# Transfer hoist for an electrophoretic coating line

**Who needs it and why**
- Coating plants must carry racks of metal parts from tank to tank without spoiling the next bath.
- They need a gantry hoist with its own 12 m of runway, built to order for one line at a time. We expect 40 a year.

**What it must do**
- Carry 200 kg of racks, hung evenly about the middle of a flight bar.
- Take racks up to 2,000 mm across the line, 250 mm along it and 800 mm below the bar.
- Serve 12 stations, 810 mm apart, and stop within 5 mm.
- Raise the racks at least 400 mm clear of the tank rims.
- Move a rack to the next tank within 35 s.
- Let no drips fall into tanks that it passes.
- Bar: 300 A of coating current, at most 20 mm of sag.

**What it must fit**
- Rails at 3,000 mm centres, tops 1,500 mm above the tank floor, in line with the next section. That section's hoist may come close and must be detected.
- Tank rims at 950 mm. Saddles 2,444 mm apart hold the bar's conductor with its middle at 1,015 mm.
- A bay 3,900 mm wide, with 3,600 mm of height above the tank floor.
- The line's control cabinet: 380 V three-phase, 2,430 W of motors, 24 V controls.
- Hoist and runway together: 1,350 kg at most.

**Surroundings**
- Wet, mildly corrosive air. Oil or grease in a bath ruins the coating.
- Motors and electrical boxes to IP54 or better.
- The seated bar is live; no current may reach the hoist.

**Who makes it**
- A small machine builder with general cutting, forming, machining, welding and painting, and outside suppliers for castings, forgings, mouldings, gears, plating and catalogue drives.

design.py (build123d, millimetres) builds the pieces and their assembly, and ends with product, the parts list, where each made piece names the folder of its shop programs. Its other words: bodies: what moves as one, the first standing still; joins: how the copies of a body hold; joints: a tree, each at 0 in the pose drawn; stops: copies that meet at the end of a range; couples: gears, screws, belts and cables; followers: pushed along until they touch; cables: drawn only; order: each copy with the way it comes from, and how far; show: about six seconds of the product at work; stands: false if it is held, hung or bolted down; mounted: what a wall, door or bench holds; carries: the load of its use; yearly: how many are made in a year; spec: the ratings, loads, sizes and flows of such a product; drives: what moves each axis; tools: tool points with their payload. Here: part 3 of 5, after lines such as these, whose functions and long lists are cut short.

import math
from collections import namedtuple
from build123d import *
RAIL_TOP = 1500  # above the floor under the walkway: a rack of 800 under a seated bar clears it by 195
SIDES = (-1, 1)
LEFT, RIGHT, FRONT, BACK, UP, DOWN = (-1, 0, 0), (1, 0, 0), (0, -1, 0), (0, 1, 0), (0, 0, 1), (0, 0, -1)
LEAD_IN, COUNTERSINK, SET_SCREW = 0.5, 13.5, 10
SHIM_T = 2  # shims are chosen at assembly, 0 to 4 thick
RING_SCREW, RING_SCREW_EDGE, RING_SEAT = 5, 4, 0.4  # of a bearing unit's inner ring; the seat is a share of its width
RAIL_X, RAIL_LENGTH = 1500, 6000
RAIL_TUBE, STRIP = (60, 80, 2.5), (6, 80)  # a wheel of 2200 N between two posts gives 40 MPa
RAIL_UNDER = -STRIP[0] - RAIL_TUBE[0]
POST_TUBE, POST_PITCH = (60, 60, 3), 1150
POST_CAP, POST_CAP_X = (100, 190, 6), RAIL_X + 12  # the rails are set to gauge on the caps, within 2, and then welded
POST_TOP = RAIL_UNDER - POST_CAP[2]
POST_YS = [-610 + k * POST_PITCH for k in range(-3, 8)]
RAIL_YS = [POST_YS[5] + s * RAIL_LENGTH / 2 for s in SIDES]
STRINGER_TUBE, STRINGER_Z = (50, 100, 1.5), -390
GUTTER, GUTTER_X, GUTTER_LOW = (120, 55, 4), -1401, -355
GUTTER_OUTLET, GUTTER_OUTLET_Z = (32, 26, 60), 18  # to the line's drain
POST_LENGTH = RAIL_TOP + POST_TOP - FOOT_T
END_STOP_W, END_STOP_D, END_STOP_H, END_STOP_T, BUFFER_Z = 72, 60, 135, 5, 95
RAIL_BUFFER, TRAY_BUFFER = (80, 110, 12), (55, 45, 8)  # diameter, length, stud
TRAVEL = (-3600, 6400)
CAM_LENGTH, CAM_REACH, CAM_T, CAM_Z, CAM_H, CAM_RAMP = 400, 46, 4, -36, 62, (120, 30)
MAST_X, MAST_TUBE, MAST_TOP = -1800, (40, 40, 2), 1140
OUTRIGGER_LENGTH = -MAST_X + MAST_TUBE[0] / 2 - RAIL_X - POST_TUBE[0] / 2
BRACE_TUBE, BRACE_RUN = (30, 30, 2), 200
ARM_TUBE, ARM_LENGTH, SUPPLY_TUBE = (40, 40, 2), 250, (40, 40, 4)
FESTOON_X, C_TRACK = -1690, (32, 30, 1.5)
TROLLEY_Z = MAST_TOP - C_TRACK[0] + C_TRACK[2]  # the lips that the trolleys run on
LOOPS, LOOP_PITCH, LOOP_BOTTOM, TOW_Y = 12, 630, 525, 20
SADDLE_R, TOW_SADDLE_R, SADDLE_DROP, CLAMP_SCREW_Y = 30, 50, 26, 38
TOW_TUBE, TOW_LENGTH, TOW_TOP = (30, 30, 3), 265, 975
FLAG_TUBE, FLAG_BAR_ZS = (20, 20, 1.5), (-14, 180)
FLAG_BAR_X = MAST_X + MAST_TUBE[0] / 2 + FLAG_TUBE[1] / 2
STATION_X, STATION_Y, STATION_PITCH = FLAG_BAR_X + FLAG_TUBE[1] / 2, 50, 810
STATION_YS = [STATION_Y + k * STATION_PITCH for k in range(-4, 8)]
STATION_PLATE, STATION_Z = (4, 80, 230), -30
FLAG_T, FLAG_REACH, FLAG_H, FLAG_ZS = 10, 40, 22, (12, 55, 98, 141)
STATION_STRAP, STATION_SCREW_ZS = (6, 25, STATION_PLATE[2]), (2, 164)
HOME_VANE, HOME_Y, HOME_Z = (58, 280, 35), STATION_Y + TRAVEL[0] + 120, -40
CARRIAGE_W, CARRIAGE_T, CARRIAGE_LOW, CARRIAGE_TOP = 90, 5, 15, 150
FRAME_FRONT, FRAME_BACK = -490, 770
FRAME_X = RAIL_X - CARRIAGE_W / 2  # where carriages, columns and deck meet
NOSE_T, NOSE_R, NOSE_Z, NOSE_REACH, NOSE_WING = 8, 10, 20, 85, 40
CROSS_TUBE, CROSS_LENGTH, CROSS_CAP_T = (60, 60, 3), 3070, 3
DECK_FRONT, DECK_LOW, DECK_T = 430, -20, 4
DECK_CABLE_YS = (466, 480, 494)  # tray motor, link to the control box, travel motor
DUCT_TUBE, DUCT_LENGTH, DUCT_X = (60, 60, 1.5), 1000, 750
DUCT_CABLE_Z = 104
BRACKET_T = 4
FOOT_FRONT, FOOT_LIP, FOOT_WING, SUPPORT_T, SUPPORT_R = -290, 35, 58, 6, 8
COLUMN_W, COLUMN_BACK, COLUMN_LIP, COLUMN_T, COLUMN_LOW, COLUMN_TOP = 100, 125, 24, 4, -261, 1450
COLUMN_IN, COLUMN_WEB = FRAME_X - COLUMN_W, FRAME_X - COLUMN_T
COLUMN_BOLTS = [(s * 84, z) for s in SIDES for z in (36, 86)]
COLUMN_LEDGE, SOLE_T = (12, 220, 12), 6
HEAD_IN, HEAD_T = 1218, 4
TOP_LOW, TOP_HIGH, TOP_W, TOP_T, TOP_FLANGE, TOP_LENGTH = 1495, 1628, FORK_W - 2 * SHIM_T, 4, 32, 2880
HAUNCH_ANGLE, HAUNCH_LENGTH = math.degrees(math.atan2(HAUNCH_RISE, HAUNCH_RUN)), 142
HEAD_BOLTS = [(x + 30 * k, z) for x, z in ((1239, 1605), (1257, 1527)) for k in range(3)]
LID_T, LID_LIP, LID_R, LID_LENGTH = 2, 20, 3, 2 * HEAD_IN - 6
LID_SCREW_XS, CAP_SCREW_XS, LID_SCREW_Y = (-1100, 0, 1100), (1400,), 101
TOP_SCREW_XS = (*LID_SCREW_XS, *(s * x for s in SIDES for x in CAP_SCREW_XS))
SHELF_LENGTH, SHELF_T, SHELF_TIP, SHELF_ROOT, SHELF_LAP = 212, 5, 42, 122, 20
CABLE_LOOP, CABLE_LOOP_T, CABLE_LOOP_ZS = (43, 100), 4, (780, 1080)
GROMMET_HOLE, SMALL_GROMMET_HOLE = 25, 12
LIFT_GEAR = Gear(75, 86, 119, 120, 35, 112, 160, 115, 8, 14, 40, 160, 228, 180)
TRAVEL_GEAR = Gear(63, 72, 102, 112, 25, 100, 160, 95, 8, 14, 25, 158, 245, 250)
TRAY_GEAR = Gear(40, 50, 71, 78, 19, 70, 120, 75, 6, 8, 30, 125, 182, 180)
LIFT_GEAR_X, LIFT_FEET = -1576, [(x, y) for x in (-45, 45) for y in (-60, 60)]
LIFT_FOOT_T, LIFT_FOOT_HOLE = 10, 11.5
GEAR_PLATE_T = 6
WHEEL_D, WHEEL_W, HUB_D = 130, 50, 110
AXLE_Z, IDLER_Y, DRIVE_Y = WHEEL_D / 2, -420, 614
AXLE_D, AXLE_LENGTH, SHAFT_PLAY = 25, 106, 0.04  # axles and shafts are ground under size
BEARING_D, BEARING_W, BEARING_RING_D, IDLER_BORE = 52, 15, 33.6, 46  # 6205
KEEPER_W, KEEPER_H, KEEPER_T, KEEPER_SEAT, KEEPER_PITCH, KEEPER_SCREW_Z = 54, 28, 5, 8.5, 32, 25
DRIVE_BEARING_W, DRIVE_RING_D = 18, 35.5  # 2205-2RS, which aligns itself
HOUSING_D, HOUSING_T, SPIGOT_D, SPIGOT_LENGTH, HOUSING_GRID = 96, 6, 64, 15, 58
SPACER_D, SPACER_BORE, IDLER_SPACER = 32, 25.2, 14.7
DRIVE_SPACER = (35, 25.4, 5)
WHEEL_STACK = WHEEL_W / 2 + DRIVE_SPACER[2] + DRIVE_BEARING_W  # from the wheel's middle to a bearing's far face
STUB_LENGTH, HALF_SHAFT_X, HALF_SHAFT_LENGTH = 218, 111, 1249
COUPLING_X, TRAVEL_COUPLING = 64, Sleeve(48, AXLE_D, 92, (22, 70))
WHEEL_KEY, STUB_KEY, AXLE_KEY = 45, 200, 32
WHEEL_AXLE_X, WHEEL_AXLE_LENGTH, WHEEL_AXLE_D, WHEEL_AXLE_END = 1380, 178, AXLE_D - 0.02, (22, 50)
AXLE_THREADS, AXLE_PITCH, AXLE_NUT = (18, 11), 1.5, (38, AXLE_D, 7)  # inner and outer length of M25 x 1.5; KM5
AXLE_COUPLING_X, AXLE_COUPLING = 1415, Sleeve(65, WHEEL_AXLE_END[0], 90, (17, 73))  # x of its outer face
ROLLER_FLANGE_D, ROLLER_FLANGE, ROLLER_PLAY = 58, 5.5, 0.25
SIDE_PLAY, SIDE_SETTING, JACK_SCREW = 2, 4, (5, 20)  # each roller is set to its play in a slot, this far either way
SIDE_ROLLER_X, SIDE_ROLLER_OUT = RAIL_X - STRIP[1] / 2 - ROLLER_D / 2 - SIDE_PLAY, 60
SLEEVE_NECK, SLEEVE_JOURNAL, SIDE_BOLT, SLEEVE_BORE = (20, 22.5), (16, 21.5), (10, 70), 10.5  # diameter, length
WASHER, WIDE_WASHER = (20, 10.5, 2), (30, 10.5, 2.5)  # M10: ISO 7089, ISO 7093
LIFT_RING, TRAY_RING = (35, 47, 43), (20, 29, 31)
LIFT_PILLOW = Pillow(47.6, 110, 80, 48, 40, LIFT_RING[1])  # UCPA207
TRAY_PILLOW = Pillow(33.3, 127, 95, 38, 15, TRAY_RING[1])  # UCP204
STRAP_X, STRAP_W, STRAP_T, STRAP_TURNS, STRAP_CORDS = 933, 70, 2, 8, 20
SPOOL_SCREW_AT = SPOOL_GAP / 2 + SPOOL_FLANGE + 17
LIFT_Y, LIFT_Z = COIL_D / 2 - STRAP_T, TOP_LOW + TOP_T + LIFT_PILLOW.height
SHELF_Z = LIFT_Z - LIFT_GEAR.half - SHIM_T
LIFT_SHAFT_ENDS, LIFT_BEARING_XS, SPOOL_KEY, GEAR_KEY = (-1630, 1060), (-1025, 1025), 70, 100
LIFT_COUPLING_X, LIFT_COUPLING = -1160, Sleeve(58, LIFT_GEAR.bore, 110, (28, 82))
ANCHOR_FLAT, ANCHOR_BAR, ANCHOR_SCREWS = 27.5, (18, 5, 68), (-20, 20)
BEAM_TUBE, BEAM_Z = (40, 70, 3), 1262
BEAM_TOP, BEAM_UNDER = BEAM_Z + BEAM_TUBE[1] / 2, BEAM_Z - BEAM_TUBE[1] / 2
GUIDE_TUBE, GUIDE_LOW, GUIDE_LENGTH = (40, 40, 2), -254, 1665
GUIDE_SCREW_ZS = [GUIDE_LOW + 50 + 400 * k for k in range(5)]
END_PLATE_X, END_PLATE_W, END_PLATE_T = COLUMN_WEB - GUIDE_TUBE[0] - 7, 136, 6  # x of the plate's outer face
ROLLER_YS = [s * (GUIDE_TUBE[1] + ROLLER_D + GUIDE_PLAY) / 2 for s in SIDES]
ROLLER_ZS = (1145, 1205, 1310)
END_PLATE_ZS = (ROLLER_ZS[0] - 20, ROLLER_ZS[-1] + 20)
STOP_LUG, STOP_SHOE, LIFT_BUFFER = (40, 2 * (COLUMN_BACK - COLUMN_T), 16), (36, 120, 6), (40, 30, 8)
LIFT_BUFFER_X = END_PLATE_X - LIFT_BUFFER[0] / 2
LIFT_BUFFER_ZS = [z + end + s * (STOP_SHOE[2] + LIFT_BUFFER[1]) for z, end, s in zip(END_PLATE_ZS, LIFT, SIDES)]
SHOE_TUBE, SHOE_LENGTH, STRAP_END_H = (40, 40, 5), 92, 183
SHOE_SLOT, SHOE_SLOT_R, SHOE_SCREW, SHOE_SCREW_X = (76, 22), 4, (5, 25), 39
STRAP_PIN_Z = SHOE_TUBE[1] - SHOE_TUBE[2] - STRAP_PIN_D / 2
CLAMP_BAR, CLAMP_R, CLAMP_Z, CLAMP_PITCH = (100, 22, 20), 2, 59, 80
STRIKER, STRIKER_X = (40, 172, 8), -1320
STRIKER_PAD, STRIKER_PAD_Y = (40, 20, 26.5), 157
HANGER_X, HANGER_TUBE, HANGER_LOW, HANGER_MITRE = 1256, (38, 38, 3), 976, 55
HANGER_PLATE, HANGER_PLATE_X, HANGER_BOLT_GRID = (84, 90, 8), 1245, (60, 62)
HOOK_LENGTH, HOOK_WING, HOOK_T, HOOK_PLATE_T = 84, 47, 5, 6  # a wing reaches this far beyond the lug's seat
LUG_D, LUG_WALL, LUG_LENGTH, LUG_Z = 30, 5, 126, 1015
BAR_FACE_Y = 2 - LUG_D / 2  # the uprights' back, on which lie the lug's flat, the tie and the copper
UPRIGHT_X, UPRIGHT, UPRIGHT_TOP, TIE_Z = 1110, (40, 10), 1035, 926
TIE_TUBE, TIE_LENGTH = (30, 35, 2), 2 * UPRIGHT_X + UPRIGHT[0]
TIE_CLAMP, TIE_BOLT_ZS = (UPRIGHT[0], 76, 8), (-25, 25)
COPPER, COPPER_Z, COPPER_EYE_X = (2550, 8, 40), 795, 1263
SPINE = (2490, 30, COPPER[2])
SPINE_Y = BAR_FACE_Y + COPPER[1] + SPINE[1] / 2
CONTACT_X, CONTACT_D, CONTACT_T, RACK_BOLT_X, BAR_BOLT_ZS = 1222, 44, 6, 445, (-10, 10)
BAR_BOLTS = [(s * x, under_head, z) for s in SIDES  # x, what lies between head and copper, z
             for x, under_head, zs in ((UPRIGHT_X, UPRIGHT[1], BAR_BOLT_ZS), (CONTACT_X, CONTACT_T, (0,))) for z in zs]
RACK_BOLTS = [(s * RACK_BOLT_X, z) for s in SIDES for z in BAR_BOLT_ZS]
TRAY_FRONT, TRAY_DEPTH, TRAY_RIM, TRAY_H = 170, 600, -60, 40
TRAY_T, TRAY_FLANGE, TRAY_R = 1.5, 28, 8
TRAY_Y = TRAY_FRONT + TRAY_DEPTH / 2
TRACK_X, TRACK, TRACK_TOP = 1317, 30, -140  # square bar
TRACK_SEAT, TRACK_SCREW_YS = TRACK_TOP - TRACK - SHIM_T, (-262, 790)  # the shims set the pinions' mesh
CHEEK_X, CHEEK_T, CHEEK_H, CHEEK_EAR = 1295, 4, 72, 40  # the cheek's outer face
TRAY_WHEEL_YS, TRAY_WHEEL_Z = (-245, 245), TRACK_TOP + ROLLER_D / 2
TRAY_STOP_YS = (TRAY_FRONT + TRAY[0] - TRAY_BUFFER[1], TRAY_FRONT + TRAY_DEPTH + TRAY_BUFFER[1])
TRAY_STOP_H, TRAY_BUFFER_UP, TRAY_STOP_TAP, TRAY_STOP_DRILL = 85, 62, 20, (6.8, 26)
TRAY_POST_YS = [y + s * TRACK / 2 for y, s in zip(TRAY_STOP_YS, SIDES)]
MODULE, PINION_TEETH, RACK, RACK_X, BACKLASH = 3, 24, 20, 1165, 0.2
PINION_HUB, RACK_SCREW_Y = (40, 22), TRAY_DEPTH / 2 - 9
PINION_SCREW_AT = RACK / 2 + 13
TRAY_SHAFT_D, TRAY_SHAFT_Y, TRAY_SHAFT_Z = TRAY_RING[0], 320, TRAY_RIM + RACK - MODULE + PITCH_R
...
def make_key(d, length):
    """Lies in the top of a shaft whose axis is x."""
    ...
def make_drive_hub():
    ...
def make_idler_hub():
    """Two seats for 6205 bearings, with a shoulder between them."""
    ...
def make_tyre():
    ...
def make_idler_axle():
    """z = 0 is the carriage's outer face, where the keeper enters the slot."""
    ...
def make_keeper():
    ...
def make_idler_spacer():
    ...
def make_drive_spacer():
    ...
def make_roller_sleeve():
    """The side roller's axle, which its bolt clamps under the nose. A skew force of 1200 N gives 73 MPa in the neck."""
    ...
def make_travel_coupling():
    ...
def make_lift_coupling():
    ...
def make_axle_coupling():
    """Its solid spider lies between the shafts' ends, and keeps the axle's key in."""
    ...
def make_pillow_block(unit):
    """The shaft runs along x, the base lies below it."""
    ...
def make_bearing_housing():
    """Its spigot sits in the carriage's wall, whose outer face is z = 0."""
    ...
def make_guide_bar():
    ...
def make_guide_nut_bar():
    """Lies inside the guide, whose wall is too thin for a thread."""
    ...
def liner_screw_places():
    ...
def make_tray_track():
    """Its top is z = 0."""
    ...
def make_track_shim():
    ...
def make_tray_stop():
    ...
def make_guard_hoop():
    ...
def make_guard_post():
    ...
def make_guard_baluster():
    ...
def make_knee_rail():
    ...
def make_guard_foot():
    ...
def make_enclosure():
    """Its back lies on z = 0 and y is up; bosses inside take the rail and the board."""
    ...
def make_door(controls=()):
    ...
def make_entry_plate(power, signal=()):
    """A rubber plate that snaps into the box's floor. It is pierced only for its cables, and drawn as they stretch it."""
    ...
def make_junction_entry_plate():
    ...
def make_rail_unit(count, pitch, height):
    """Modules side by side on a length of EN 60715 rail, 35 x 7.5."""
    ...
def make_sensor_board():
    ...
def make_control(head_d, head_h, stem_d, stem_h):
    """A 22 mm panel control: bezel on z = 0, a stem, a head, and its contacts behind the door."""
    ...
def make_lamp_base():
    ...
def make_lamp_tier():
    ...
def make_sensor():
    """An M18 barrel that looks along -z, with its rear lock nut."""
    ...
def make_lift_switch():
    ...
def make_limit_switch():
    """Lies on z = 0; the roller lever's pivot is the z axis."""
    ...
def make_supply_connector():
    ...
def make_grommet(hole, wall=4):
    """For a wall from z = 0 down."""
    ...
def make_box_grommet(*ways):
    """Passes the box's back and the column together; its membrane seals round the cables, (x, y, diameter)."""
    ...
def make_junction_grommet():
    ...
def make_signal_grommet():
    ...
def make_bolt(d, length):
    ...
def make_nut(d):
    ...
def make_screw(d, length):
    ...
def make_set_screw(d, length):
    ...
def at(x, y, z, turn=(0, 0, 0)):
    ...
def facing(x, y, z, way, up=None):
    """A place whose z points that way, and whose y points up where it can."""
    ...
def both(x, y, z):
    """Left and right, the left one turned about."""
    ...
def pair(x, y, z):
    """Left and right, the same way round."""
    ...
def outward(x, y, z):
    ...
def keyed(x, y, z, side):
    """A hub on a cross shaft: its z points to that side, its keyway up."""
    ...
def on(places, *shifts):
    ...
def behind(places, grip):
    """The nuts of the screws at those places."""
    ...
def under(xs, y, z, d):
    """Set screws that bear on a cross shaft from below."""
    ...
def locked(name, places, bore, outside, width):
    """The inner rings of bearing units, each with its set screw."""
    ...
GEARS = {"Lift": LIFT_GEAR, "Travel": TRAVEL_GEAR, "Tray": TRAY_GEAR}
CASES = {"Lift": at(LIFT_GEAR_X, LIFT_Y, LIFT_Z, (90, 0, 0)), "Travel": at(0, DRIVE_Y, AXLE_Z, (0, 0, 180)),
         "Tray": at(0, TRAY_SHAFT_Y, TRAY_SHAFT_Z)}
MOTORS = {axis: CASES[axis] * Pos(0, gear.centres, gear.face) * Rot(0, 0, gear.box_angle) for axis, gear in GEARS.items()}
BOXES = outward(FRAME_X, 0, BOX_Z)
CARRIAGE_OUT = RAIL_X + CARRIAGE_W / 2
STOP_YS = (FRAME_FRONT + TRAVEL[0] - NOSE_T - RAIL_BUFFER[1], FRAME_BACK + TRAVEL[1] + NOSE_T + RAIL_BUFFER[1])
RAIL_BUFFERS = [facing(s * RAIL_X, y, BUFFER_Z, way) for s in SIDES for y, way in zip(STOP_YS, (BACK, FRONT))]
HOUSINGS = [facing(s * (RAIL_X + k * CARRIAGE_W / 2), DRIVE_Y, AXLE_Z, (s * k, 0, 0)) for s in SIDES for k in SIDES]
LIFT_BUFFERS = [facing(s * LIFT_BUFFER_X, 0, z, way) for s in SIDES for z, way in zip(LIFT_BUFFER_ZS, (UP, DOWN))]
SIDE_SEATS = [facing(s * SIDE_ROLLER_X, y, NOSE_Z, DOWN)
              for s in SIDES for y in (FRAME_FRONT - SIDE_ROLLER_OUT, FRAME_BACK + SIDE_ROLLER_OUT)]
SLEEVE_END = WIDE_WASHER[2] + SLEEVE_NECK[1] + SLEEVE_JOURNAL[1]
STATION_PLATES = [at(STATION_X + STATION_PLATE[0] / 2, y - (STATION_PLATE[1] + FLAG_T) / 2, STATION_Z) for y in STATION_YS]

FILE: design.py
GUTTER_ENDS = [facing(GUTTER_X, y + s * RAIL_LENGTH / 2, GUTTER_LOW + GUTTER[1] / 2, (0, s, 0))
               for y, s in zip(RAIL_YS, SIDES)]
GUIDE_PINS = [facing(s * END_PLATE_X, y, z, (s, 0, 0)) for y in ROLLER_YS for s in SIDES for z in ROLLER_ZS]
TRAY_PINS = [facing(s * CHEEK_X, TRAY_Y + y, TRAY_WHEEL_Z, (s, 0, 0)) for s in SIDES for y in TRAY_WHEEL_YS]
WEB_BOLTS = [facing(s * COLUMN_WEB, y, z, (-s, 0, 0)) for s in SIDES for y, z in COLUMN_BOLTS]
CORNER_BOLTS = [facing(s * x, k * COLUMN_BACK, z, (0, k, 0)) for s in SIDES for k in SIDES for x, z in HEAD_BOLTS]
TRAY_BUFFERS = [facing(s * TRACK_X, y, TRACK_TOP + TRAY_BUFFER_UP, way)
                for s in SIDES for y, way in zip(TRAY_STOP_YS, (BACK, FRONT))]
ARM_Z = TRAY_SHAFT_Z + TRAY_PILLOW.height
PILLOW_BOLTS = [facing(x, TRAY_SHAFT_Y + s * TRAY_PILLOW.pitch / 2, ARM_Z + ANGLE[2], UP)
                for x in TRAY_BEARING_XS for s in SIDES]
GUARD_BOLTS = on([at(x, GUARD_Y, GUARD_LOW) for x in GUARD_FOOT_XS], *grid(*GUARD_BOLT_GRID))
GEAR_BOLTS = [facing(LIFT_GEAR_X + x, LIFT_Y + y, SHELF_Z - SHELF_T, DOWN) for x, y in LIFT_FEET]
BOX_SCREWS = on(BOXES, *[(x, y, BOX_WALL) for x, y in grid(*BOX_SCREW_GRID)])
EARTH_SEATS = on(BOXES, (*EARTH_AT, BOX_WALL))
RUNWAY_EARTH = [facing(MAST_X, POST_YS[-1] + SUPPLY_TUBE[1] / 2, RUNWAY_EARTH_Z, BACK)]
HANGER_BOLTS = on(pair(HANGER_PLATE_X, 0, BEAM_TOP + HANGER_PLATE[2]), *grid(*HANGER_BOLT_GRID))
HOOKS = both(HANGER_X - HANGER_TUBE[0] / 2 - HOOK_PLATE_T, 0, LUG_Z)
CLAMP_BOLTS = [facing(s * STRAP_X + k * CLAMP_PITCH / 2, -STRAP_T - CLAMP_BAR[2], BEAM_TOP + CLAMP_Z, FRONT)
               for s in SIDES for k in SIDES]
COPPER_BOLTS = [facing(x, BAR_FACE_Y - under_head, COPPER_Z + z, FRONT) for x, under_head, z in BAR_BOLTS]
SPINE_BOLTS = [facing(x, BAR_FACE_Y, COPPER_Z + z, FRONT) for x, z in RACK_BOLTS]
TIE_BOLTS = [facing(s * UPRIGHT_X, BAR_FACE_Y - UPRIGHT[1], TIE_Z + z, FRONT) for s in SIDES for z in TIE_BOLT_ZS]
LIFT_SWITCHES = [facing(-COLUMN_WEB, LIFT_SWITCH_Y, z, RIGHT) for z in LIFT_SWITCH_ZS]
SWITCHES = ([facing(STATION_SWITCH_X, STATION_Y + y, z, RIGHT) for y, z in STATION_SWITCHES]
            + [at(TRAY_SWITCH_X, y, TRAY_SWITCH_Z) for y in TRAY_SWITCH_YS])
EYE_BRACKET = at(-COLUMN_IN, BAR_EYE_Y, COLUMN_LOW - SOLE_T)
EYES = [EYE_BRACKET * bar_eye_place(), facing(*HOIST_EYE, CARRIAGE_TOP + TAB_HOLE, FRONT)]
SLACKS, SLACK_BRACKETS = outward(SLACK_X, 0, SLACK_Z), both(SLACK_X, 0, TOP_LOW + TOP_T)
LIMITS = [facing(LIFT_LIMIT[0], COLUMN_BACK, LIFT_LIMIT[1], BACK), facing(-CARRIAGE_OUT, *TRAVEL_LIMIT, LEFT)]
PANEL = {name: on(BOXES[1:], (x, y, BOX_SIZE[2] + DOOR_H)) for name, (x, y) in CONTROLS.items()}
LAMP = facing(LAMP_X, 0, LAMP_Z, UP, RIGHT)
LIFT_SLEEVE = keyed(LIFT_COUPLING_X - LIFT_COUPLING.length / 2, LIFT_Y, LIFT_Z, 1)
POST_OUT = -RAIL_X - POST_TUBE[0] / 2

RUNWAY = {
    "Floor plate": [at(s * RAIL_X, y, -RAIL_TOP) for s in SIDES for y in POST_YS],
    "Rail post": [at(s * RAIL_X, y, POST_TOP - POST_LENGTH / 2) for s in SIDES for y in POST_YS],
    "Post cap": [at(s * POST_CAP_X, y, POST_TOP) for s in SIDES for y in POST_YS],
    "Rail": [at(s * RAIL_X, y, RAIL_UNDER + RAIL_TUBE[0] / 2) for s in SIDES for y in RAIL_YS],
    "Running strip": [at(s * RAIL_X, y, -STRIP[0]) for s in SIDES for y in RAIL_YS],
    "Stringer": [at(s * (RAIL_X - (POST_TUBE[0] + STRINGER_TUBE[1]) / 2), y, STRINGER_Z) for s in SIDES for y in RAIL_YS],
    "Gutter bracket": [at(GUTTER_X, y, GUTTER_LOW) for y in POST_YS],
    "Gutter": [at(GUTTER_X, y, GUTTER_LOW) for y in RAIL_YS],
    "Gutter end": GUTTER_ENDS,
    "Gutter outlet": on(GUTTER_ENDS, (0, GUTTER_OUTLET_Z - GUTTER[1] / 2, GUTTER[2])),
    "Outrigger": [at(POST_OUT - OUTRIGGER_LENGTH / 2, y, POST_TOP - MAST_TUBE[1] / 2) for y in POST_YS],
    "Brace": [at(POST_OUT - BRACE_RUN / 2, y, POST_TOP - MAST_TUBE[1] - BRACE_RUN / 2, (90, 0, -45)) for y in POST_YS],
    "Festoon post": [at(MAST_X, y, (MAST_TOP + POST_TOP) / 2) for y in POST_YS[:-1]],
    "Supply post": [at(MAST_X, POST_YS[-1], (MAST_TOP + POST_TOP) / 2)],
    "Festoon arm": [at(MAST_X + (ARM_LENGTH - MAST_TUBE[0]) / 2, y, MAST_TOP + ARM_TUBE[1] / 2) for y in POST_YS],
    "Festoon track": [at(FESTOON_X, y, MAST_TOP - C_TRACK[0] / 2) for y in RAIL_YS],
    "Flag bar": [at(FLAG_BAR_X, y, z) for z in FLAG_BAR_ZS for y in RAIL_YS],
    "Station plate": STATION_PLATES,
    "Station strap": on(STATION_PLATES, (-FLAG_TUBE[1] - (STATION_PLATE[0] + STATION_STRAP[0]) / 2, 0, 0)),
    "Station screw": [facing(STATION_X + STATION_PLATE[0], place.position.Y, z, RIGHT)
                      for place in STATION_PLATES for z in STATION_SCREW_ZS],
    "Home vane": [at(STATION_X + FLAG_REACH, HOME_Y, FLAG_BAR_ZS[0] - FLAG_TUBE[0] / 2)],
    "Station flag": [at(STATION_X, y, 0) for y in STATION_YS],
    "End stop": [at(s * RAIL_X, y, 0, (0, 0, turn)) for s in SIDES for y, turn in zip(STOP_YS, (0, 180))],
    "Limit cam": [at(-RAIL_X - STRIP[1] / 2, TRAVEL_LIMIT[0] + LEVER_LENGTH - 10 + end - k * 50, CAM_Z, (0, 0, 180))
                  for end, k in zip(TRAVEL, SIDES)],
    "Rail buffer": RAIL_BUFFERS,
    "Rail buffer nut": behind(RAIL_BUFFERS, END_STOP_T),
    "End clamp": [at(FESTOON_X, TOW_Y + LOOPS * LOOP_PITCH, TROLLEY_Z)],
    "End clamp screw": [facing(FESTOON_X, TOW_Y + LOOPS * LOOP_PITCH + CLAMP_SCREW_Y,
                               MAST_TOP - C_TRACK[2] - SET_SCREW, DOWN)],
    "Supply connector": [facing(MAST_X, POST_YS[-1] + MAST_TUBE[1] / 2, CONNECTOR_Z, BACK)],
    "Connector screw": [facing(MAST_X, POST_YS[-1] + MAST_TUBE[1] / 2 + 4, CONNECTOR_Z + z, BACK) for z in CONNECTOR_SCREWS],
    "Runway earth stud": behind(RUNWAY_EARTH, SUPPLY_TUBE[1]),
    "Runway lock washer": RUNWAY_EARTH,
    "Runway earth nut": on(RUNWAY_EARTH, (0, 0, LOCK_WASHER[2])),
}
FRAME = {
    "Left carriage": [at(-RAIL_X, 0, 0)],
    "Right carriage": [at(RAIL_X, 0, 0)],
    "Carriage web": pair(FRAME_X + CARRIAGE_T / 2, 0, 0),
    "Left nose": [at(-RAIL_X, FRAME_FRONT, 0), at(RAIL_X, FRAME_BACK, 0, (0, 0, 180))],
    "Right nose": [at(RAIL_X, FRAME_FRONT, 0), at(-RAIL_X, FRAME_BACK, 0, (0, 0, 180))],
    "Crossbeam": [at(0, FRAME_FRONT + CROSS_TUBE[0] / 2, CARRIAGE_TOP + CROSS_TUBE[1] / 2)],
    "Crossbeam cap": outward(CROSS_LENGTH / 2, FRAME_FRONT + CROSS_TUBE[0] / 2, CARRIAGE_TOP + CROSS_TUBE[1] / 2),
    "Deck": [at(0, 0, 0)],
    "Cable duct": pair(DUCT_X, DECK_CABLE_YS[1], CARRIAGE_TOP - DECK_T - DUCT_TUBE[1] / 2),
    "Travel gear plate": [facing(-TRAVEL_GEAR.width / 2, DRIVE_Y, AXLE_Z, LEFT)],
    "Tray gear plate": [facing(TRAY_GEAR.width / 2, TRAY_SHAFT_Y, TRAY_SHAFT_Z, RIGHT, BACK)],
    "Bearing arm": [at(x - ANGLE_GAUGE, DECK_FRONT, ARM_Z) for x in TRAY_BEARING_XS],
    "Track hanger": both(TRACK_X, TRACK_SCREW_YS[1], TRACK_SEAT - SUPPORT_T),
    "Left column": [at(-FRAME_X, 0, 0)],
    "Right column": [at(FRAME_X, 0, 0)],
    "Column sole": both(FRAME_X - COLUMN_W / 2, 0, COLUMN_LOW),
    "Column ledge": pair(FRAME_X + COLUMN_LEDGE[0] / 2, 0, CARRIAGE_TOP),
    "Cable loop": on(both(FRAME_X, 0, 0), *[(0, 0, z) for z in CABLE_LOOP_ZS]),
    "Left head": [at(-FRAME_X, 0, COLUMN_TOP)],
    "Right head": [at(FRAME_X, 0, COLUMN_TOP)],
    "Head cheek": both(FRAME_X, COLUMN_BACK - HEAD_T / 2, COLUMN_TOP),
    "Haunch": [place * Rot(0, HAUNCH_ANGLE, 0) for place in both(COLUMN_IN, 0, COLUMN_TOP)],
    "Motor shelf": [at(-FRAME_X, 0, SHELF_Z)],
    "Tow arm": [at(-FRAME_X, TOW_Y, TOW_TOP - TOW_TUBE[1] / 2)],
    "Left foot bracket": [at(-COLUMN_IN, 0, TRACK_SEAT)],
    "Right foot bracket": [at(COLUMN_IN, 0, TRACK_SEAT)],
    "Stop lug": pair(LIFT_BUFFER_X, 0, LIFT_BUFFER_ZS[1]),
    "Eye bracket": [EYE_BRACKET],
    "Switch tab": EYES[1:],
    "Lamp tab": [LAMP],
    "Station bracket": [at(STATION_SWITCH_X, STATION_Y, 0)],
    "Tray switch bracket": [at(TRAY_SWITCH_X, 0, TRAY_SWITCH_Z)],
    "Tray switch rib": [at(TRAY_SWITCH_X + TAB_W / 2 - BRACKET_T, 0, TRAY_SWITCH_Z)],
}
FITTINGS = {
    "Lift buffer": LIFT_BUFFERS,
    "Lift buffer nut": behind(LIFT_BUFFERS[::2], SOLE_T),
    "Column bolt": WEB_BOLTS,
    "Column nut": behind(WEB_BOLTS, COLUMN_T + CARRIAGE_T),
    "Top beam": [at(0, 0, TOP_LOW)],
    "Corner bolt": CORNER_BOLTS,
    "Corner nut": behind(CORNER_BOLTS, HEAD_T + SHIM_T + TOP_T),
    "Head shim": [place for s in SIDES for place in both(FRAME_X, s * (TOP_W + SHIM_T) / 2, COLUMN_TOP)],
    "Beam cover": [at(0, 0, TOP_HIGH + LID_T)],
    "Head cap": both(FRAME_X, 0, TOP_HIGH),
    "Cover screw": [at(x, s * LID_SCREW_Y, TOP_HIGH + LID_T) for x in TOP_SCREW_XS for s in SIDES],
    "Lift bearing": [at(x, LIFT_Y, LIFT_Z) for x in LIFT_BEARING_XS],
    "Lift bearing bolt": [facing(x, LIFT_Y + s * LIFT_PILLOW.pitch / 2, TOP_LOW, DOWN)
                          for x in LIFT_BEARING_XS for s in SIDES],
    "Gearbox shim": [at(LIFT_GEAR_X, LIFT_Y, SHELF_Z)],
    "Lift gear bolt": GEAR_BOLTS,
    "Lift gear nut": behind(GEAR_BOLTS, SHELF_T + SHIM_T + LIFT_FOOT_T),
    "Guide bar": both(COLUMN_WEB - GUIDE_TUBE[0] / 2, 0, 0),
    "Guide nut bar": both(COLUMN_WEB - GUIDE_TUBE[0] / 2, 0, 0),
    "Guide screw": [facing(s * FRAME_X, 0, z, (s, 0, 0)) for s in SIDES for z in GUIDE_SCREW_ZS],
    "Travel gear bolt": on(FRAME["Travel gear plate"], *[(x, y, GEAR_PLATE_T) for x, y in bolt_circle(TRAVEL_GEAR)]),
    "Bearing housing": HOUSINGS,
    "Housing screw": on(HOUSINGS, *[(x, y, HOUSING_T) for x, y in grid(HOUSING_GRID, HOUSING_GRID)]),
    "Drive outer ring": on(HOUSINGS, (0, 0, -SPIGOT_LENGTH)),
    "Idler axle": outward(CARRIAGE_OUT, IDLER_Y, AXLE_Z),
    "Idler inner ring": on(outward(RAIL_X, IDLER_Y, AXLE_Z), (0, 0, -WHEEL_W / 2), (0, 0, WHEEL_W / 2 - BEARING_W)),
    "Idler spacer": on(outward(RAIL_X, IDLER_Y, AXLE_Z), (0, 0, -WHEEL_W / 2 - IDLER_SPACER), (0, 0, WHEEL_W / 2)),
    "Keeper": outward(CARRIAGE_OUT, IDLER_Y, AXLE_Z + KEEPER_SEAT + KEEPER_H / 2),
    "Keeper screw": on(outward(CARRIAGE_OUT + KEEPER_T, IDLER_Y, AXLE_Z + KEEPER_SCREW_Z),
                       *[(s * KEEPER_PITCH / 2, 0) for s in SIDES]),
    "Side pin": on(SIDE_SEATS, (0, 0, SLEEVE_END + WASHER[2])),
    "Roller washer": on(SIDE_SEATS, (0, 0, SLEEVE_END)),
    "Roller sleeve": on(SIDE_SEATS, (0, 0, WIDE_WASHER[2])),
    "Slot washer": SIDE_SEATS + behind(SIDE_SEATS, NOSE_T),
    "Side pin nut": behind(SIDE_SEATS, NOSE_T + WIDE_WASHER[2]),
    "Jack screw": [facing(s * (SIDE_ROLLER_X - SIDE_BOLT[0] / 2 - JACK_SCREW[1]), seat.position.Y, NOSE_Z + NOSE_T / 2,
                          (-s, 0, 0)) for s in SIDES for seat in SIDE_SEATS[:2]],
    "Tray track": pair(TRACK_X, 0, TRACK_TOP),
    "Track shim": [at(s * TRACK_X, y, TRACK_SEAT) for s in SIDES for y in TRACK_SCREW_YS],
    "Track screw": [facing(s * TRACK_X, y, TRACK_SEAT - SUPPORT_T, DOWN) for s in SIDES for y in TRACK_SCREW_YS],
    "Tray stop": [at(s * TRACK_X, y, TRACK_TOP) for s in SIDES for y in TRAY_POST_YS],
    "Tray stop screw": [facing(s * TRACK_X, y, TRACK_TOP - TRACK, DOWN) for s in SIDES for y in TRAY_POST_YS],
    "Tray buffer": TRAY_BUFFERS,
    "Tray gear bolt": on(FRAME["Tray gear plate"], *[(x, y, GEAR_PLATE_T) for x, y in bolt_circle(TRAY_GEAR)]),
    "Tray bearing": [at(x, TRAY_SHAFT_Y, TRAY_SHAFT_Z, (180, 0, 0)) for x in TRAY_BEARING_XS],
    "Tray bearing bolt": PILLOW_BOLTS,
    "Tray bearing nut": behind(PILLOW_BOLTS, TRAY_PILLOW.foot + ANGLE[2]),
    "Guard hoop": [at(GUARD_FOOT_XS[0], GUARD_Y, GUARD_LOW)],
    "Guard post": [at(s * GUARD_PITCH, GUARD_Y, GUARD_LOW, (0, -90, 0)) for s in SIDES],
    "Guard baluster": [at(k * GUARD_PITCH, GUARD_Y, GUARD_MID, (0, -90, 0)) for k in (-2, 0, 2)],
    "Knee rail": [at(x, GUARD_Y, GUARD_MID) for x in GUARD_FOOT_XS[:-1]],
    "Guard foot": [at(x, GUARD_Y, CARRIAGE_TOP) for x in GUARD_FOOT_XS],
    "Guard bolt": GUARD_BOLTS,
    "Guard nut": behind(GUARD_BOLTS, GUARD_FOOT[2] + DECK_T),
    **{f"{axis} gearbox": [CASES[axis]] for axis in GEARS},
    **{f"{axis} {name}": on([MOTORS[axis]], (0, 0, share * gear.length)) for axis, gear in GEARS.items()
       for name, share in (("motor stator", 0), ("brake", 0.68), ("encoder", 0.8), ("motor cowl", 0.68))},
}
ELECTRICS = {
    "Enclosure": BOXES,
    "Enclosure screw": BOX_SCREWS,
    "Enclosure nut": behind(BOX_SCREWS, BOX_WALL + COLUMN_T),
    "Earth stud": behind(EARTH_SEATS, BOX_WALL + COLUMN_T),
    "Earth lock washer": EARTH_SEATS,
    "Earth nut": on(EARTH_SEATS, (0, 0, LOCK_WASHER[2])),
    "Junction door": on(BOXES[:1], (0, 0, BOX_SIZE[2])),
    "Control door": on(BOXES[1:], (0, 0, BOX_SIZE[2])),
    "Door screw": on(BOXES, *[(x, y, BOX_SIZE[2] + DOOR_H) for x, y in grid(*DOOR_SCREW_GRID)]),
    "Entry grommet": BOXES[:1],
    "Control entry grommet": BOXES[1:],
    "Junction grommet": on(BOXES[:1], (*POWER_PORT, BOX_WALL)),
    "Signal grommet": on(BOXES[:1], (*SIGNAL_PORT, BOX_WALL)),
    "Control grommet": on(BOXES[1:], (*POWER_PORT, BOX_WALL)),
    "Blind grommet": on(BOXES[1:], (*SIGNAL_PORT, BOX_WALL)),
    "Terminal strip": on(BOXES, (0, DIN_Y, BOSS_H)),
    "Terminal screw": on(BOXES, *[(x, y, BOSS_H + 1.5) for x, y in DIN_SCREWS]),
    "Sensor board": on(BOXES[:1], (BOARD_X, BOARD_Y, BOSS_H)),
    "Board screw": on(BOXES[:1], *[(x, y, BOSS_H + BOARD[2]) for x, y in BOARD_SCREWS]),
    **PANEL,
    "Control nut": behind([place for (place,) in PANEL.values()], BOX_WALL),
    "Lamp base": [LAMP],
    "Green lamp": on([LAMP], (0, 0, LAMP_BASE)),
    "Red lamp": on([LAMP], (0, 0, LAMP_BASE + LAMP_TIER)),
    "Lamp cap": on([LAMP], (0, 0, LAMP_BASE + 2 * LAMP_TIER)),
    "Lamp nut": behind([LAMP], BRACKET_T),
    "Proximity switch": SWITCHES,
    "Lift switch": LIFT_SWITCHES,
    "Lift switch screw": on(LIFT_SWITCHES, *[(0, y, LIFT_SWITCH_FOOT) for y in LIFT_SWITCH_SCREWS]),
    "Photo sensor": EYES,
    "Sensor nut": behind(SWITCHES + EYES, BRACKET_T),
    "Limit switch": LIMITS,
    "Limit screw": on(LIMITS, *[(x, y, LIMIT_T) for x, y in LIMIT_SCREWS]),
    "Slack bracket": SLACK_BRACKETS,
    "Slack bracket screw": on(SLACK_BRACKETS, *[(x, y, BRACKET_T) for x, y in SLACK_FOOT_SCREWS]),
    "Slack switch": SLACKS,
    "Slack switch screw": on(SLACKS, *[(x, y, LIMIT_T) for x, y in LIMIT_SCREWS]),
    "Grommet": ([at(x, y, CARRIAGE_TOP) for x, y in DECK_PORTS]
                + [facing(x, DECK_FRONT, DUCT_CABLE_Z, FRONT) for x in SKIRT_PORT_XS]
                + [facing(-FRAME_X, *MOTOR_PORT, LEFT)]),
    "Shelf grommet": [at(SHELF_PORT_X, MOTOR_PORT[0], SHELF_Z)],
    "Small grommet": [facing(LIMIT_PORT[0], COLUMN_BACK, LIMIT_PORT[1], BACK),
                      facing(FRAME_X, LAMP_PORT_Y, LAMP_PORT_Z, RIGHT), at(*SLACK_PORT, TOP_LOW + TOP_T)],
}
TRAVEL_LINE = {
    "Travel worm wheel": [keyed(0, DRIVE_Y, AXLE_Z, 1)],
    "Travel stub": [at(0, DRIVE_Y, AXLE_Z)],
    "Travel stub key": [at(0, DRIVE_Y, AXLE_Z)],
    "Travel coupling": [keyed(s * COUPLING_X, DRIVE_Y, AXLE_Z, s) for s in SIDES],
    "Travel set screw": under([COUPLING_X + x for x in TRAVEL_COUPLING.screws], DRIVE_Y, AXLE_Z, AXLE_D),
    "Travel shaft": both(HALF_SHAFT_X, DRIVE_Y, AXLE_Z),
    "Coupling key": pair(HALF_SHAFT_X + WHEEL_KEY / 2, DRIVE_Y, AXLE_Z),
    "Shaft end key": pair(HALF_SHAFT_X + TRAVEL_SHAFT[2][1][0], DRIVE_Y, AXLE_Z),
    "Axle coupling": [keyed(s * AXLE_COUPLING_X, DRIVE_Y, AXLE_Z, -s) for s in SIDES],
    "Axle set screw": [place for z, d in zip(AXLE_COUPLING.screws, (AXLE_COUPLING.bore, AXLE_D))
                      for place in under([AXLE_COUPLING_X - z], DRIVE_Y, AXLE_Z, d)],
    "Axle key": pair(WHEEL_AXLE_X + AXLE_KEY / 2, DRIVE_Y, AXLE_Z),
    "Wheel axle": [keyed(s * WHEEL_AXLE_X, DRIVE_Y, AXLE_Z, s) for s in SIDES],
    "Axle nut": on(outward(RAIL_X, DRIVE_Y, AXLE_Z), (0, 0, -WHEEL_STACK - DRIVE_SPACER[2] - AXLE_NUT[2]),
                   (0, 0, WHEEL_STACK)),
    "Wheel key": pair(RAIL_X, DRIVE_Y, AXLE_Z),
    "Drive hub": [keyed(s * (RAIL_X - WHEEL_W / 2), DRIVE_Y, AXLE_Z, s) for s in SIDES],
    "Drive tyre": outward(RAIL_X - WHEEL_W / 2, DRIVE_Y, AXLE_Z),
    "Drive spacer": on(outward(RAIL_X, DRIVE_Y, AXLE_Z), (0, 0, -WHEEL_W / 2 - DRIVE_SPACER[2]), (0, 0, WHEEL_W / 2),
                       (0, 0, -WHEEL_STACK - DRIVE_SPACER[2])),
    "Drive inner ring": FITTINGS["Drive outer ring"],
}
IDLERS = {
    "Idler hub": outward(RAIL_X - WHEEL_W / 2, IDLER_Y, AXLE_Z),
    "Idler tyre": outward(RAIL_X - WHEEL_W / 2, IDLER_Y, AXLE_Z),
    "Idler outer ring": FITTINGS["Idler inner ring"],
}
LIFT_LINE = {
    "Lift worm wheel": [keyed(LIFT_GEAR_X, LIFT_Y, LIFT_Z, 1)],
    "Lift shaft": [at(0, LIFT_Y, LIFT_Z)],
    "Lift stub": [at(0, LIFT_Y, LIFT_Z)],
    "Lift key": [at(x, LIFT_Y, LIFT_Z) for x in (LIFT_GEAR_X, LIFT_COUPLING_X)],
    "Lift coupling": [LIFT_SLEEVE],
    "Lift set screw": [LIFT_SLEEVE * Pos(-LIFT_GEAR.bore / 2 - SET_SCREW, 0, z) * Rot(0, -90, 0)
                       for z in LIFT_COUPLING.screws],
    "Spool key": pair(STRAP_X, LIFT_Y, LIFT_Z),
    "Spool": [keyed(s * STRAP_X, LIFT_Y, LIFT_Z, -s) for s in SIDES],
    "Spool set screw": under([STRAP_X - SPOOL_SCREW_AT], LIFT_Y, LIFT_Z, LIFT_GEAR.bore),
    "Strap coil": [keyed(s * STRAP_X, LIFT_Y, LIFT_Z, -1) for s in SIDES],
    "Anchor bar": [facing(s * STRAP_X, LIFT_Y, LIFT_Z - ANCHOR_FLAT - STRAP_T, DOWN) for s in SIDES],
    "Anchor screw": [facing(s * STRAP_X + x, LIFT_Y, LIFT_Z - ANCHOR_FLAT - STRAP_T - ANCHOR_BAR[1], DOWN)
                     for s in SIDES for x in ANCHOR_SCREWS],
    **locked("Lift bearing", [facing(x - RING_SEAT * LIFT_RING[2], LIFT_Y, LIFT_Z, RIGHT) for x in LIFT_BEARING_XS],
             *LIFT_RING),
}
BEAM = {
    "Lifting beam": [at(0, 0, BEAM_Z)],
    "Guide plate": pair(END_PLATE_X - END_PLATE_T / 2, 0, BEAM_Z),
    "Stop shoe": [facing(s * (END_PLATE_X - STOP_SHOE[0] / 2), 0, z, way)
                  for s in SIDES for z, way in zip(END_PLATE_ZS, (DOWN, UP))],
    "Overtravel striker": [at(STRIKER_X, STRIKER[1] / 2, BEAM_TOP)],
    "Striker pad": [at(STRIKER_X, STRIKER_PAD_Y, BEAM_TOP + STRIKER[2])],
    "Guide pin": GUIDE_PINS,
    "Guide pin nut": behind(GUIDE_PINS, END_PLATE_T),
    "Strap shoe": pair(STRAP_X, 0, BEAM_TOP + SHOE_TUBE[1] / 2),
    "Strap end": pair(STRAP_X, 0, BEAM_TOP),
    "Strap pin": outward(STRAP_X, 0, BEAM_TOP + STRAP_PIN_Z),
    "Shoe screw": [facing(s * STRAP_X + k * SHOE_SCREW_X, SHOE_TUBE[0] / 2, BEAM_TOP + STRAP_PIN_Z, BACK)
                   for s in SIDES for k in SIDES],
    "Clamp bar": [facing(s * STRAP_X, k * STRAP_T, BEAM_TOP + CLAMP_Z, (0, k, 0)) for s in SIDES for k in SIDES],
    "Clamp bolt": CLAMP_BOLTS,
    "Clamp nut": behind(CLAMP_BOLTS, 2 * (STRAP_T + CLAMP_BAR[2])),
    "Hanger plate": pair(HANGER_PLATE_X, 0, BEAM_UNDER - HANGER_PLATE[2]) + pair(HANGER_PLATE_X, 0, BEAM_TOP),
    "Hanger": both(HANGER_X, 0, HANGER_LOW),
    "Hook plate": HOOKS,
    "Hook": HOOKS,
    "Hook liner": HOOKS,
    "Liner end": HOOKS,
    "Liner screw": [hook * place for hook in HOOKS for place in liner_screw_places()],
    "Hanger bolt": HANGER_BOLTS,
    "Hanger nut": behind(HANGER_BOLTS, BEAM_TUBE[1] + 2 * HANGER_PLATE[2]),
    "Bar lug": [facing(s * (UPRIGHT_X - UPRIGHT[0] / 2), 0, LUG_Z, (s, 0, 0), FRONT) for s in SIDES],
    "Bar upright": pair(UPRIGHT_X, BAR_FACE_Y, COPPER_Z),
    "Bar tie": [at(0, BAR_FACE_Y + TIE_TUBE[0] / 2, TIE_Z)],
    "Tie clamp": [facing(s * UPRIGHT_X, BAR_FACE_Y + TIE_TUBE[0], TIE_Z, BACK) for s in SIDES],
    "Tie bolt": TIE_BOLTS,
    "Tie nut": behind(TIE_BOLTS, UPRIGHT[1] + TIE_TUBE[0] + TIE_CLAMP[2]),
    "Flight bar": [at(0, BAR_FACE_Y + COPPER[1] / 2, COPPER_Z)],
    "Bar spine": [at(0, SPINE_Y, COPPER_Z)],
    "Saddle disc": [facing(s * CONTACT_X, BAR_FACE_Y, COPPER_Z, FRONT) for s in SIDES],
    "Bar bolt": COPPER_BOLTS,
    "Bar nut": [facing(x, SPINE_Y + SPINE[1] / 2, COPPER_Z + z, BACK) for x, _, z in BAR_BOLTS],
    "Spine bolt": SPINE_BOLTS,
    "Spine nut": behind(SPINE_BOLTS, COPPER[1] + SPINE[1]),
}

TRAY_LINE = {
    "Tray worm wheel": [keyed(0, TRAY_SHAFT_Y, TRAY_SHAFT_Z, 1)],
    "Tray stub": [at(0, TRAY_SHAFT_Y, TRAY_SHAFT_Z)],
    "Tray stub key": [at(0, TRAY_SHAFT_Y, TRAY_SHAFT_Z)],
    "Tray coupling": [keyed(s * TRAY_COUPLING_X, TRAY_SHAFT_Y, TRAY_SHAFT_Z, s) for s in SIDES],
    "Tray shaft": both(TRAY_SHAFT_X, TRAY_SHAFT_Y, TRAY_SHAFT_Z),
    "Tray key": [at(s * (TRAY_SHAFT_X + x), TRAY_SHAFT_Y, TRAY_SHAFT_Z) for s in SIDES for x, _ in TRAY_SHAFT[2]],
    "Pinion": [keyed(s * RACK_X, TRAY_SHAFT_Y, TRAY_SHAFT_Z, -s) for s in SIDES],
    "Tray set screw": (under([TRAY_COUPLING_X + TRAY_COUPLING.screws[0]], TRAY_SHAFT_Y, TRAY_SHAFT_Z, TRAY_GEAR.bore)
                       + under([TRAY_COUPLING_X + TRAY_COUPLING.screws[1], RACK_X - PINION_SCREW_AT],
                               TRAY_SHAFT_Y, TRAY_SHAFT_Z, TRAY_SHAFT_D)),
    **locked("Tray bearing", [facing(x - RING_SEAT * TRAY_RING[2], TRAY_SHAFT_Y, TRAY_SHAFT_Z, RIGHT)
                              for x in TRAY_BEARING_XS], *TRAY_RING),
}
PAN = {
    "Drip pan": [at(0, TRAY_Y, TRAY_RIM)],
    "Tray cheek": both(CHEEK_X, TRAY_Y, TRAY_RIM),
    "Drain boss": [facing(*DRAIN_AT, TRAY_RIM - TRAY_H, DOWN)],
    "Drain pipe": [at(*DRAIN_AT, TRAY_RIM - TRAY_H)],
    "Rack": pair(RACK_X, TRAY_Y, TRAY_RIM + RACK - MODULE),
    "Rack screw": [facing(x, TRAY_Y + y, TRAY_RIM - TRAY_T, DOWN) for x, y in grid(2 * RACK_X, 2 * RACK_SCREW_Y)],
    "Tray pin": TRAY_PINS,
    "Tray pin nut": behind(TRAY_PINS, CHEEK_T),
}
RUNNERS = {
    "Side roller": on(SIDE_SEATS, (0, 0, WIDE_WASHER[2] + SLEEVE_NECK[1] + ROLLER_PLAY)),
    "Flanged roller": on(GUIDE_PINS + TRAY_PINS, (0, 0, ROLLER_PLAY)),
    "Limit lever": [place * Rot(0, 0, drop) for place, drop in zip(LIMITS, LEVER_DROPS)],
    "Slack lever": [place * Rot(0, 0, 90 - s * SLACK_LEAN) for place, s in zip(SLACKS, SIDES)],
    "Tow trolley": [at(FESTOON_X, TOW_Y, TROLLEY_Z)],
    "Cable trolley": [at(FESTOON_X, TOW_Y + k * LOOP_PITCH, TROLLEY_Z) for k in range(1, LOOPS)],
    **{f"{axis} {name}": [MOTORS[axis]] for axis in GEARS for name in ("worm", "motor rotor")},
}
PLACES = RUNWAY | FRAME | FITTINGS | ELECTRICS | TRAVEL_LINE | IDLERS | LIFT_LINE | BEAM | TRAY_LINE | PAN | RUNNERS


def placed(name, piece):
    return [place * piece for place in PLACES[name]]


if __name__ == "__main__":
    assembly = Compound(children=[
        *placed("Floor plate", make_floor_plate()),  # Floor plate
        *placed("Rail post", make_rail_post()),  # Rail post
        *placed("Post cap", make_post_cap()),  # Post cap
        *placed("Rail", make_rail()),  # Rail
        *placed("Running strip", make_running_strip()),  # Running strip
        *placed("Stringer", make_stringer()),  # Stringer
        *placed("Gutter bracket", make_gutter_bracket()),  # Gutter bracket
        *placed("Gutter", make_gutter()),  # Gutter
        *placed("Gutter end", make_gutter_end()),  # Gutter end
        *placed("Gutter outlet", make_gutter_outlet()),  # Gutter outlet
        *placed("Outrigger", make_outrigger()),  # Outrigger
        *placed("Brace", make_brace()),  # Brace
        *placed("Festoon post", make_festoon_post()),  # Festoon post
        *placed("Supply post", make_supply_post()),  # Supply post
        *placed("Festoon arm", make_festoon_arm()),  # Festoon arm
        *placed("Festoon track", make_festoon_track()),  # Festoon track
        *placed("Flag bar", make_flag_bar()),  # Flag bar
        *placed("Station plate", make_station_plate()),  # Station plate
        *placed("Station strap", make_station_strap()),  # Station strap
        *placed("Station screw", make_bolt(6, 30)),  # Station screw
        *placed("Home vane", make_home_vane()),  # Home vane
        *placed("Station flag", make_station_flag()),  # Station flag
        *placed("End stop", make_end_stop()),  # End stop
        *placed("Limit cam", make_limit_cam()),  # Limit cam
        *placed("Rail buffer", make_buffer(*RAIL_BUFFER)),  # Rail buffer
        *placed("Rail buffer nut", make_nut(12)),  # Rail buffer nut
        *placed("End clamp", make_end_clamp()),  # End clamp
        *placed("End clamp screw", make_set_screw(8, SET_SCREW)),  # End clamp screw
        *placed("Supply connector", make_supply_connector()),  # Supply connector
        *placed("Connector screw", make_screw(4, 8)),  # Connector screw
        *placed("Runway earth stud", make_bolt(6, 55)),  # Runway earth stud
        *placed("Runway lock washer", bush(*LOCK_WASHER)),  # Runway lock washer
        *placed("Runway earth nut", make_nut(6)),  # Runway earth nut
        *placed("Left carriage", make_left_carriage()),  # Left carriage
        *placed("Right carriage", make_right_carriage()),  # Right carriage
        *placed("Carriage web", make_carriage_web()),  # Carriage web
        *placed("Left nose", make_left_nose()),  # Left nose
        *placed("Right nose", make_right_nose()),  # Right nose
        *placed("Crossbeam", make_crossbeam()),  # Crossbeam
        *placed("Crossbeam cap", make_crossbeam_cap()),  # Crossbeam cap
        *placed("Deck", make_deck()),  # Deck
        *placed("Cable duct", make_cable_duct()),  # Cable duct
        *placed("Travel gear plate", make_travel_gear_plate()),  # Travel gear plate
        *placed("Tray gear plate", make_tray_gear_plate()),  # Tray gear plate
        *placed("Bearing arm", make_bearing_arm()),  # Bearing arm
        *placed("Track hanger", make_track_hanger()),  # Track hanger
        *placed("Left column", make_left_column()),  # Left column
        *placed("Right column", make_right_column()),  # Right column
        *placed("Column sole", make_column_sole()),  # Column sole
        *placed("Column ledge", make_column_ledge()),  # Column ledge
        *placed("Cable loop", make_cable_loop()),  # Cable loop
        *placed("Left head", make_left_head()),  # Left head
        *placed("Right head", make_right_head()),  # Right head
        *placed("Head cheek", make_head_cheek()),  # Head cheek
        *placed("Haunch", make_haunch()),  # Haunch
        *placed("Motor shelf", make_motor_shelf()),  # Motor shelf
        *placed("Tow arm", make_tow_arm()),  # Tow arm
        *placed("Left foot bracket", make_left_foot_bracket()),  # Left foot bracket
        *placed("Right foot bracket", make_right_foot_bracket()),  # Right foot bracket
        *placed("Stop lug", make_stop_lug()),  # Stop lug
        *placed("Eye bracket", make_eye_bracket()),  # Eye bracket
        *placed("Switch tab", make_switch_tab()),  # Switch tab
        *placed("Lamp tab", make_lamp_tab()),  # Lamp tab
        *placed("Station bracket", make_station_bracket()),  # Station bracket
        *placed("Tray switch bracket", make_tray_switch_bracket()),  # Tray switch bracket
        *placed("Tray switch rib", make_tray_switch_rib()),  # Tray switch rib
        *placed("Lift buffer", make_buffer(*LIFT_BUFFER)),  # Lift buffer
        *placed("Lift buffer nut", make_nut(8)),  # Lift buffer nut
        *placed("Column bolt", make_bolt(12, 25)),  # Column bolt
        *placed("Column nut", make_nut(12)),  # Column nut
        *placed("Top beam", make_top_beam()),  # Top beam
        *placed("Corner bolt", make_bolt(10, 25)),  # Corner bolt
        *placed("Corner nut", make_nut(10)),  # Corner nut
        *placed("Head shim", make_head_shim()),  # Head shim
        *placed("Beam cover", make_beam_cover()),  # Beam cover
        *placed("Head cap", make_head_cap()),  # Head cap
        *placed("Cover screw", make_screw(4, 8)),  # Cover screw
        *placed("Lift bearing", make_pillow_block(LIFT_PILLOW)),  # Lift bearing
        *placed("Lift bearing bolt", make_bolt(14, 20)),  # Lift bearing bolt
        *placed("Gearbox shim", make_gearbox_shim()),  # Gearbox shim
        *placed("Lift gear bolt", make_bolt(10, 30)),  # Lift gear bolt
        *placed("Lift gear nut", make_nut(10)),  # Lift gear nut
        *placed("Guide bar", make_guide_bar()),  # Guide bar
        *placed("Guide nut bar", make_guide_nut_bar()),  # Guide nut bar
        *placed("Guide screw", make_bolt(6, 16)),  # Guide screw
        *placed("Travel gear bolt", make_bolt(8, 16)),  # Travel gear bolt
        *placed("Bearing housing", make_bearing_housing()),  # Bearing housing
        *placed("Housing screw", make_bolt(5, 12)),  # Housing screw
        *placed("Drive outer ring", bush(BEARING_D, DRIVE_RING_D + 0.1, DRIVE_BEARING_W)),  # Drive outer ring
        *placed("Idler axle", make_idler_axle()),  # Idler axle
        *placed("Idler inner ring", bush(BEARING_RING_D, AXLE_D, BEARING_W)),  # Idler inner ring
        *placed("Idler spacer", make_idler_spacer()),  # Idler spacer
        *placed("Keeper", make_keeper()),  # Keeper
        *placed("Keeper screw", make_bolt(5, 10)),  # Keeper screw
        *placed("Side pin", make_bolt(*SIDE_BOLT)),  # Side pin
        *placed("Roller sleeve", make_roller_sleeve()),  # Roller sleeve
        *placed("Side pin nut", make_nut(10)),  # Side pin nut
        *placed("Roller washer", bush(*WASHER)),  # Roller washer
        *placed("Slot washer", bush(*WIDE_WASHER)),  # Slot washer
        *placed("Jack screw", make_bolt(*JACK_SCREW)),  # Jack screw
        *placed("Tray track", make_tray_track()),  # Tray track
        *placed("Track shim", make_track_shim()),  # Track shim
        *placed("Track screw", make_bolt(8, 20)),  # Track screw
        *placed("Tray stop", make_tray_stop()),  # Tray stop
        *placed("Tray stop screw", make_bolt(8, 45)),  # Tray stop screw
        *placed("Tray buffer", make_buffer(*TRAY_BUFFER)),  # Tray buffer
        *placed("Tray gear bolt", make_bolt(6, 12)),  # Tray gear bolt
        *placed("Tray bearing", make_pillow_block(TRAY_PILLOW)),  # Tray bearing
        *placed("Tray bearing bolt", make_bolt(10, 30)),  # Tray bearing bolt
        *placed("Tray bearing nut", make_nut(10)),  # Tray bearing nut
        *placed("Guard hoop", make_guard_hoop()),  # Guard hoop
        *placed("Guard post", make_guard_post()),  # Guard post
        *placed("Guard baluster", make_guard_baluster()),  # Guard baluster
        *placed("Knee rail", make_knee_rail()),  # Knee rail
        *placed("Guard foot", make_guard_foot()),  # Guard foot
        *placed("Guard bolt", make_bolt(8, 20)),  # Guard bolt
        *placed("Guard nut", make_nut(8)),  # Guard nut
        *placed("Lift gearbox", make_worm_case(LIFT_GEAR)),  # Lift gearbox
        *placed("Travel gearbox", make_worm_case(TRAVEL_GEAR)),  # Travel gearbox
        *placed("Tray gearbox", make_worm_case(TRAY_GEAR)),  # Tray gearbox
        *placed("Lift motor stator", make_stator(LIFT_GEAR)),  # Lift motor stator
        *placed("Lift brake", make_brake(LIFT_GEAR)),  # Lift brake
        *placed("Lift encoder", make_encoder(LIFT_GEAR)),  # Lift encoder
        *placed("Lift motor cowl", make_cowl(LIFT_GEAR)),  # Lift motor cowl
        *placed("Travel motor stator", make_stator(TRAVEL_GEAR)),  # Travel motor stator
        *placed("Travel brake", make_brake(TRAVEL_GEAR)),  # Travel brake
        *placed("Travel encoder", make_encoder(TRAVEL_GEAR)),  # Travel encoder
        *placed("Travel motor cowl", make_cowl(TRAVEL_GEAR)),  # Travel motor cowl
        *placed("Tray motor stator", make_stator(TRAY_GEAR)),  # Tray motor stator
        *placed("Tray brake", make_brake(TRAY_GEAR)),  # Tray brake
        *placed("Tray encoder", make_encoder(TRAY_GEAR)),  # Tray encoder
        *placed("Tray motor cowl", make_cowl(TRAY_GEAR)),  # Tray motor cowl
        *placed("Enclosure", make_enclosure()),  # Enclosure
        *placed("Enclosure screw", make_bolt(6, 12)),  # Enclosure screw
        *placed("Enclosure nut", make_nut(6)),  # Enclosure nut
        *placed("Earth stud", make_bolt(6, 20)),  # Earth stud
        *placed("Earth lock washer", bush(*LOCK_WASHER)),  # Earth lock washer
        *placed("Earth nut", make_nut(6)),  # Earth nut
        *placed("Junction door", make_door()),  # Junction door
        *placed("Control door", make_door(CONTROLS.values())),  # Control door
        *placed("Door screw", make_screw(5, 25)),  # Door screw
        *placed("Entry grommet", make_junction_entry_plate()),  # Entry grommet
        *placed("Control entry grommet", make_entry_plate(POWER_ENTRIES[1:2])),  # Control entry grommet
        *placed("Junction grommet", make_junction_grommet()),  # Junction grommet
        *placed("Control grommet", make_box_grommet((0, 0, SIGNAL_D))),  # Control grommet
        *placed("Signal grommet", make_signal_grommet()),  # Signal grommet
        *placed("Blind grommet", make_box_grommet()),  # Blind grommet
        *placed("Terminal strip", make_rail_unit(*TERMINALS)),  # Terminal strip
        *placed("Terminal screw", make_screw(5, 10)),  # Terminal screw
        *placed("Sensor board", make_sensor_board()),  # Sensor board
        *placed("Board screw", make_screw(3, 8)),  # Board screw
        *placed("Mode selector", make_control(20, 8, 16, 2)),  # Mode selector
        *placed("Joystick", make_control(14, 18, 7, 38)),  # Joystick
        *placed("Stop button", make_control(32, 10, 18, 4)),  # Stop button
        *placed("Control nut", make_nut(22)),  # Control nut
        *placed("Lamp base", make_lamp_base()),  # Lamp base
        *placed("Green lamp", make_lamp_tier()),  # Green lamp
        *placed("Red lamp", make_lamp_tier()),  # Red lamp
        *placed("Lamp cap", make_lamp_tier()),  # Lamp cap
        *placed("Lamp nut", make_nut(12)),  # Lamp nut
        *placed("Proximity switch", make_sensor()),  # Proximity switch
        *placed("Lift switch", make_lift_switch()),  # Lift switch
        *placed("Lift switch screw", make_screw(4, 8)),  # Lift switch screw
        *placed("Photo sensor", make_sensor()),  # Photo sensor
        *placed("Sensor nut", make_nut(18)),  # Sensor nut
        *placed("Limit switch", make_limit_switch()),  # Limit switch
        *placed("Limit screw", make_screw(4, 35)),  # Limit screw
        *placed("Slack bracket", make_slack_bracket()),  # Slack bracket
        *placed("Slack bracket screw", make_screw(4, 8)),  # Slack bracket screw
        *placed("Slack switch", make_limit_switch()),  # Slack switch
        *placed("Slack switch screw", make_screw(4, 35)),  # Slack switch screw
        *placed("Grommet", make_grommet(GROMMET_HOLE)),  # Grommet
        *placed("Shelf grommet", make_grommet(GROMMET_HOLE, SHELF_T)),  # Shelf grommet
        *placed("Small grommet", make_grommet(SMALL_GROMMET_HOLE)),  # Small grommet
        *placed("Travel worm wheel", make_worm_wheel(TRAVEL_GEAR)),  # Travel worm wheel
        *placed("Travel stub", make_travel_stub()),  # Travel stub
        *placed("Travel stub key", make_key(AXLE_D, STUB_KEY)),  # Travel stub key
        *placed("Travel coupling", make_travel_coupling()),  # Travel coupling
        *placed("Travel set screw", make_set_screw(8, SET_SCREW)),  # Travel set screw
        *placed("Travel shaft", make_travel_shaft()),  # Travel shaft
        *placed("Coupling key", make_key(AXLE_D, WHEEL_KEY)),  # Coupling key
        *placed("Shaft end key", make_key(AXLE_D, AXLE_KEY)),  # Shaft end key
        *placed("Axle coupling", make_axle_coupling()),  # Axle coupling
        *placed("Axle set screw", make_set_screw(8, SET_SCREW)),  # Axle set screw
        *placed("Axle key", make_key(AXLE_COUPLING.bore, AXLE_KEY)),  # Axle key
        *placed("Wheel axle", make_wheel_axle()),  # Wheel axle
        *placed("Axle nut", make_axle_nut()),  # Axle nut
        *placed("Wheel key", make_key(AXLE_D, WHEEL_KEY)),  # Wheel key
        *placed("Drive hub", make_drive_hub()),  # Drive hub
        *placed("Drive tyre", make_tyre()),  # Drive tyre
        *placed("Drive spacer", make_drive_spacer()),  # Drive spacer
        *placed("Drive inner ring", bush(DRIVE_RING_D, AXLE_D, DRIVE_BEARING_W)),  # Drive inner ring
        *placed("Idler hub", make_idler_hub()),  # Idler hub
        *placed("Idler tyre", make_tyre()),  # Idler tyre
        *placed("Idler outer ring", bush(BEARING_D, BEARING_RING_D + 0.1, BEARING_W)),  # Idler outer ring
        *placed("Lift worm wheel", make_worm_wheel(LIFT_GEAR)),  # Lift worm wheel
        *placed("Lift shaft", make_lift_shaft()),  # Lift shaft
        *placed("Lift stub", make_lift_stub()),  # Lift stub
        *placed("Lift key", make_key(LIFT_GEAR.bore, GEAR_KEY)),  # Lift key
        *placed("Lift coupling", make_lift_coupling()),  # Lift coupling
        *placed("Lift set screw", make_set_screw(8, SET_SCREW)),  # Lift set screw
        *placed("Spool key", make_key(LIFT_GEAR.bore, SPOOL_KEY)),  # Spool key
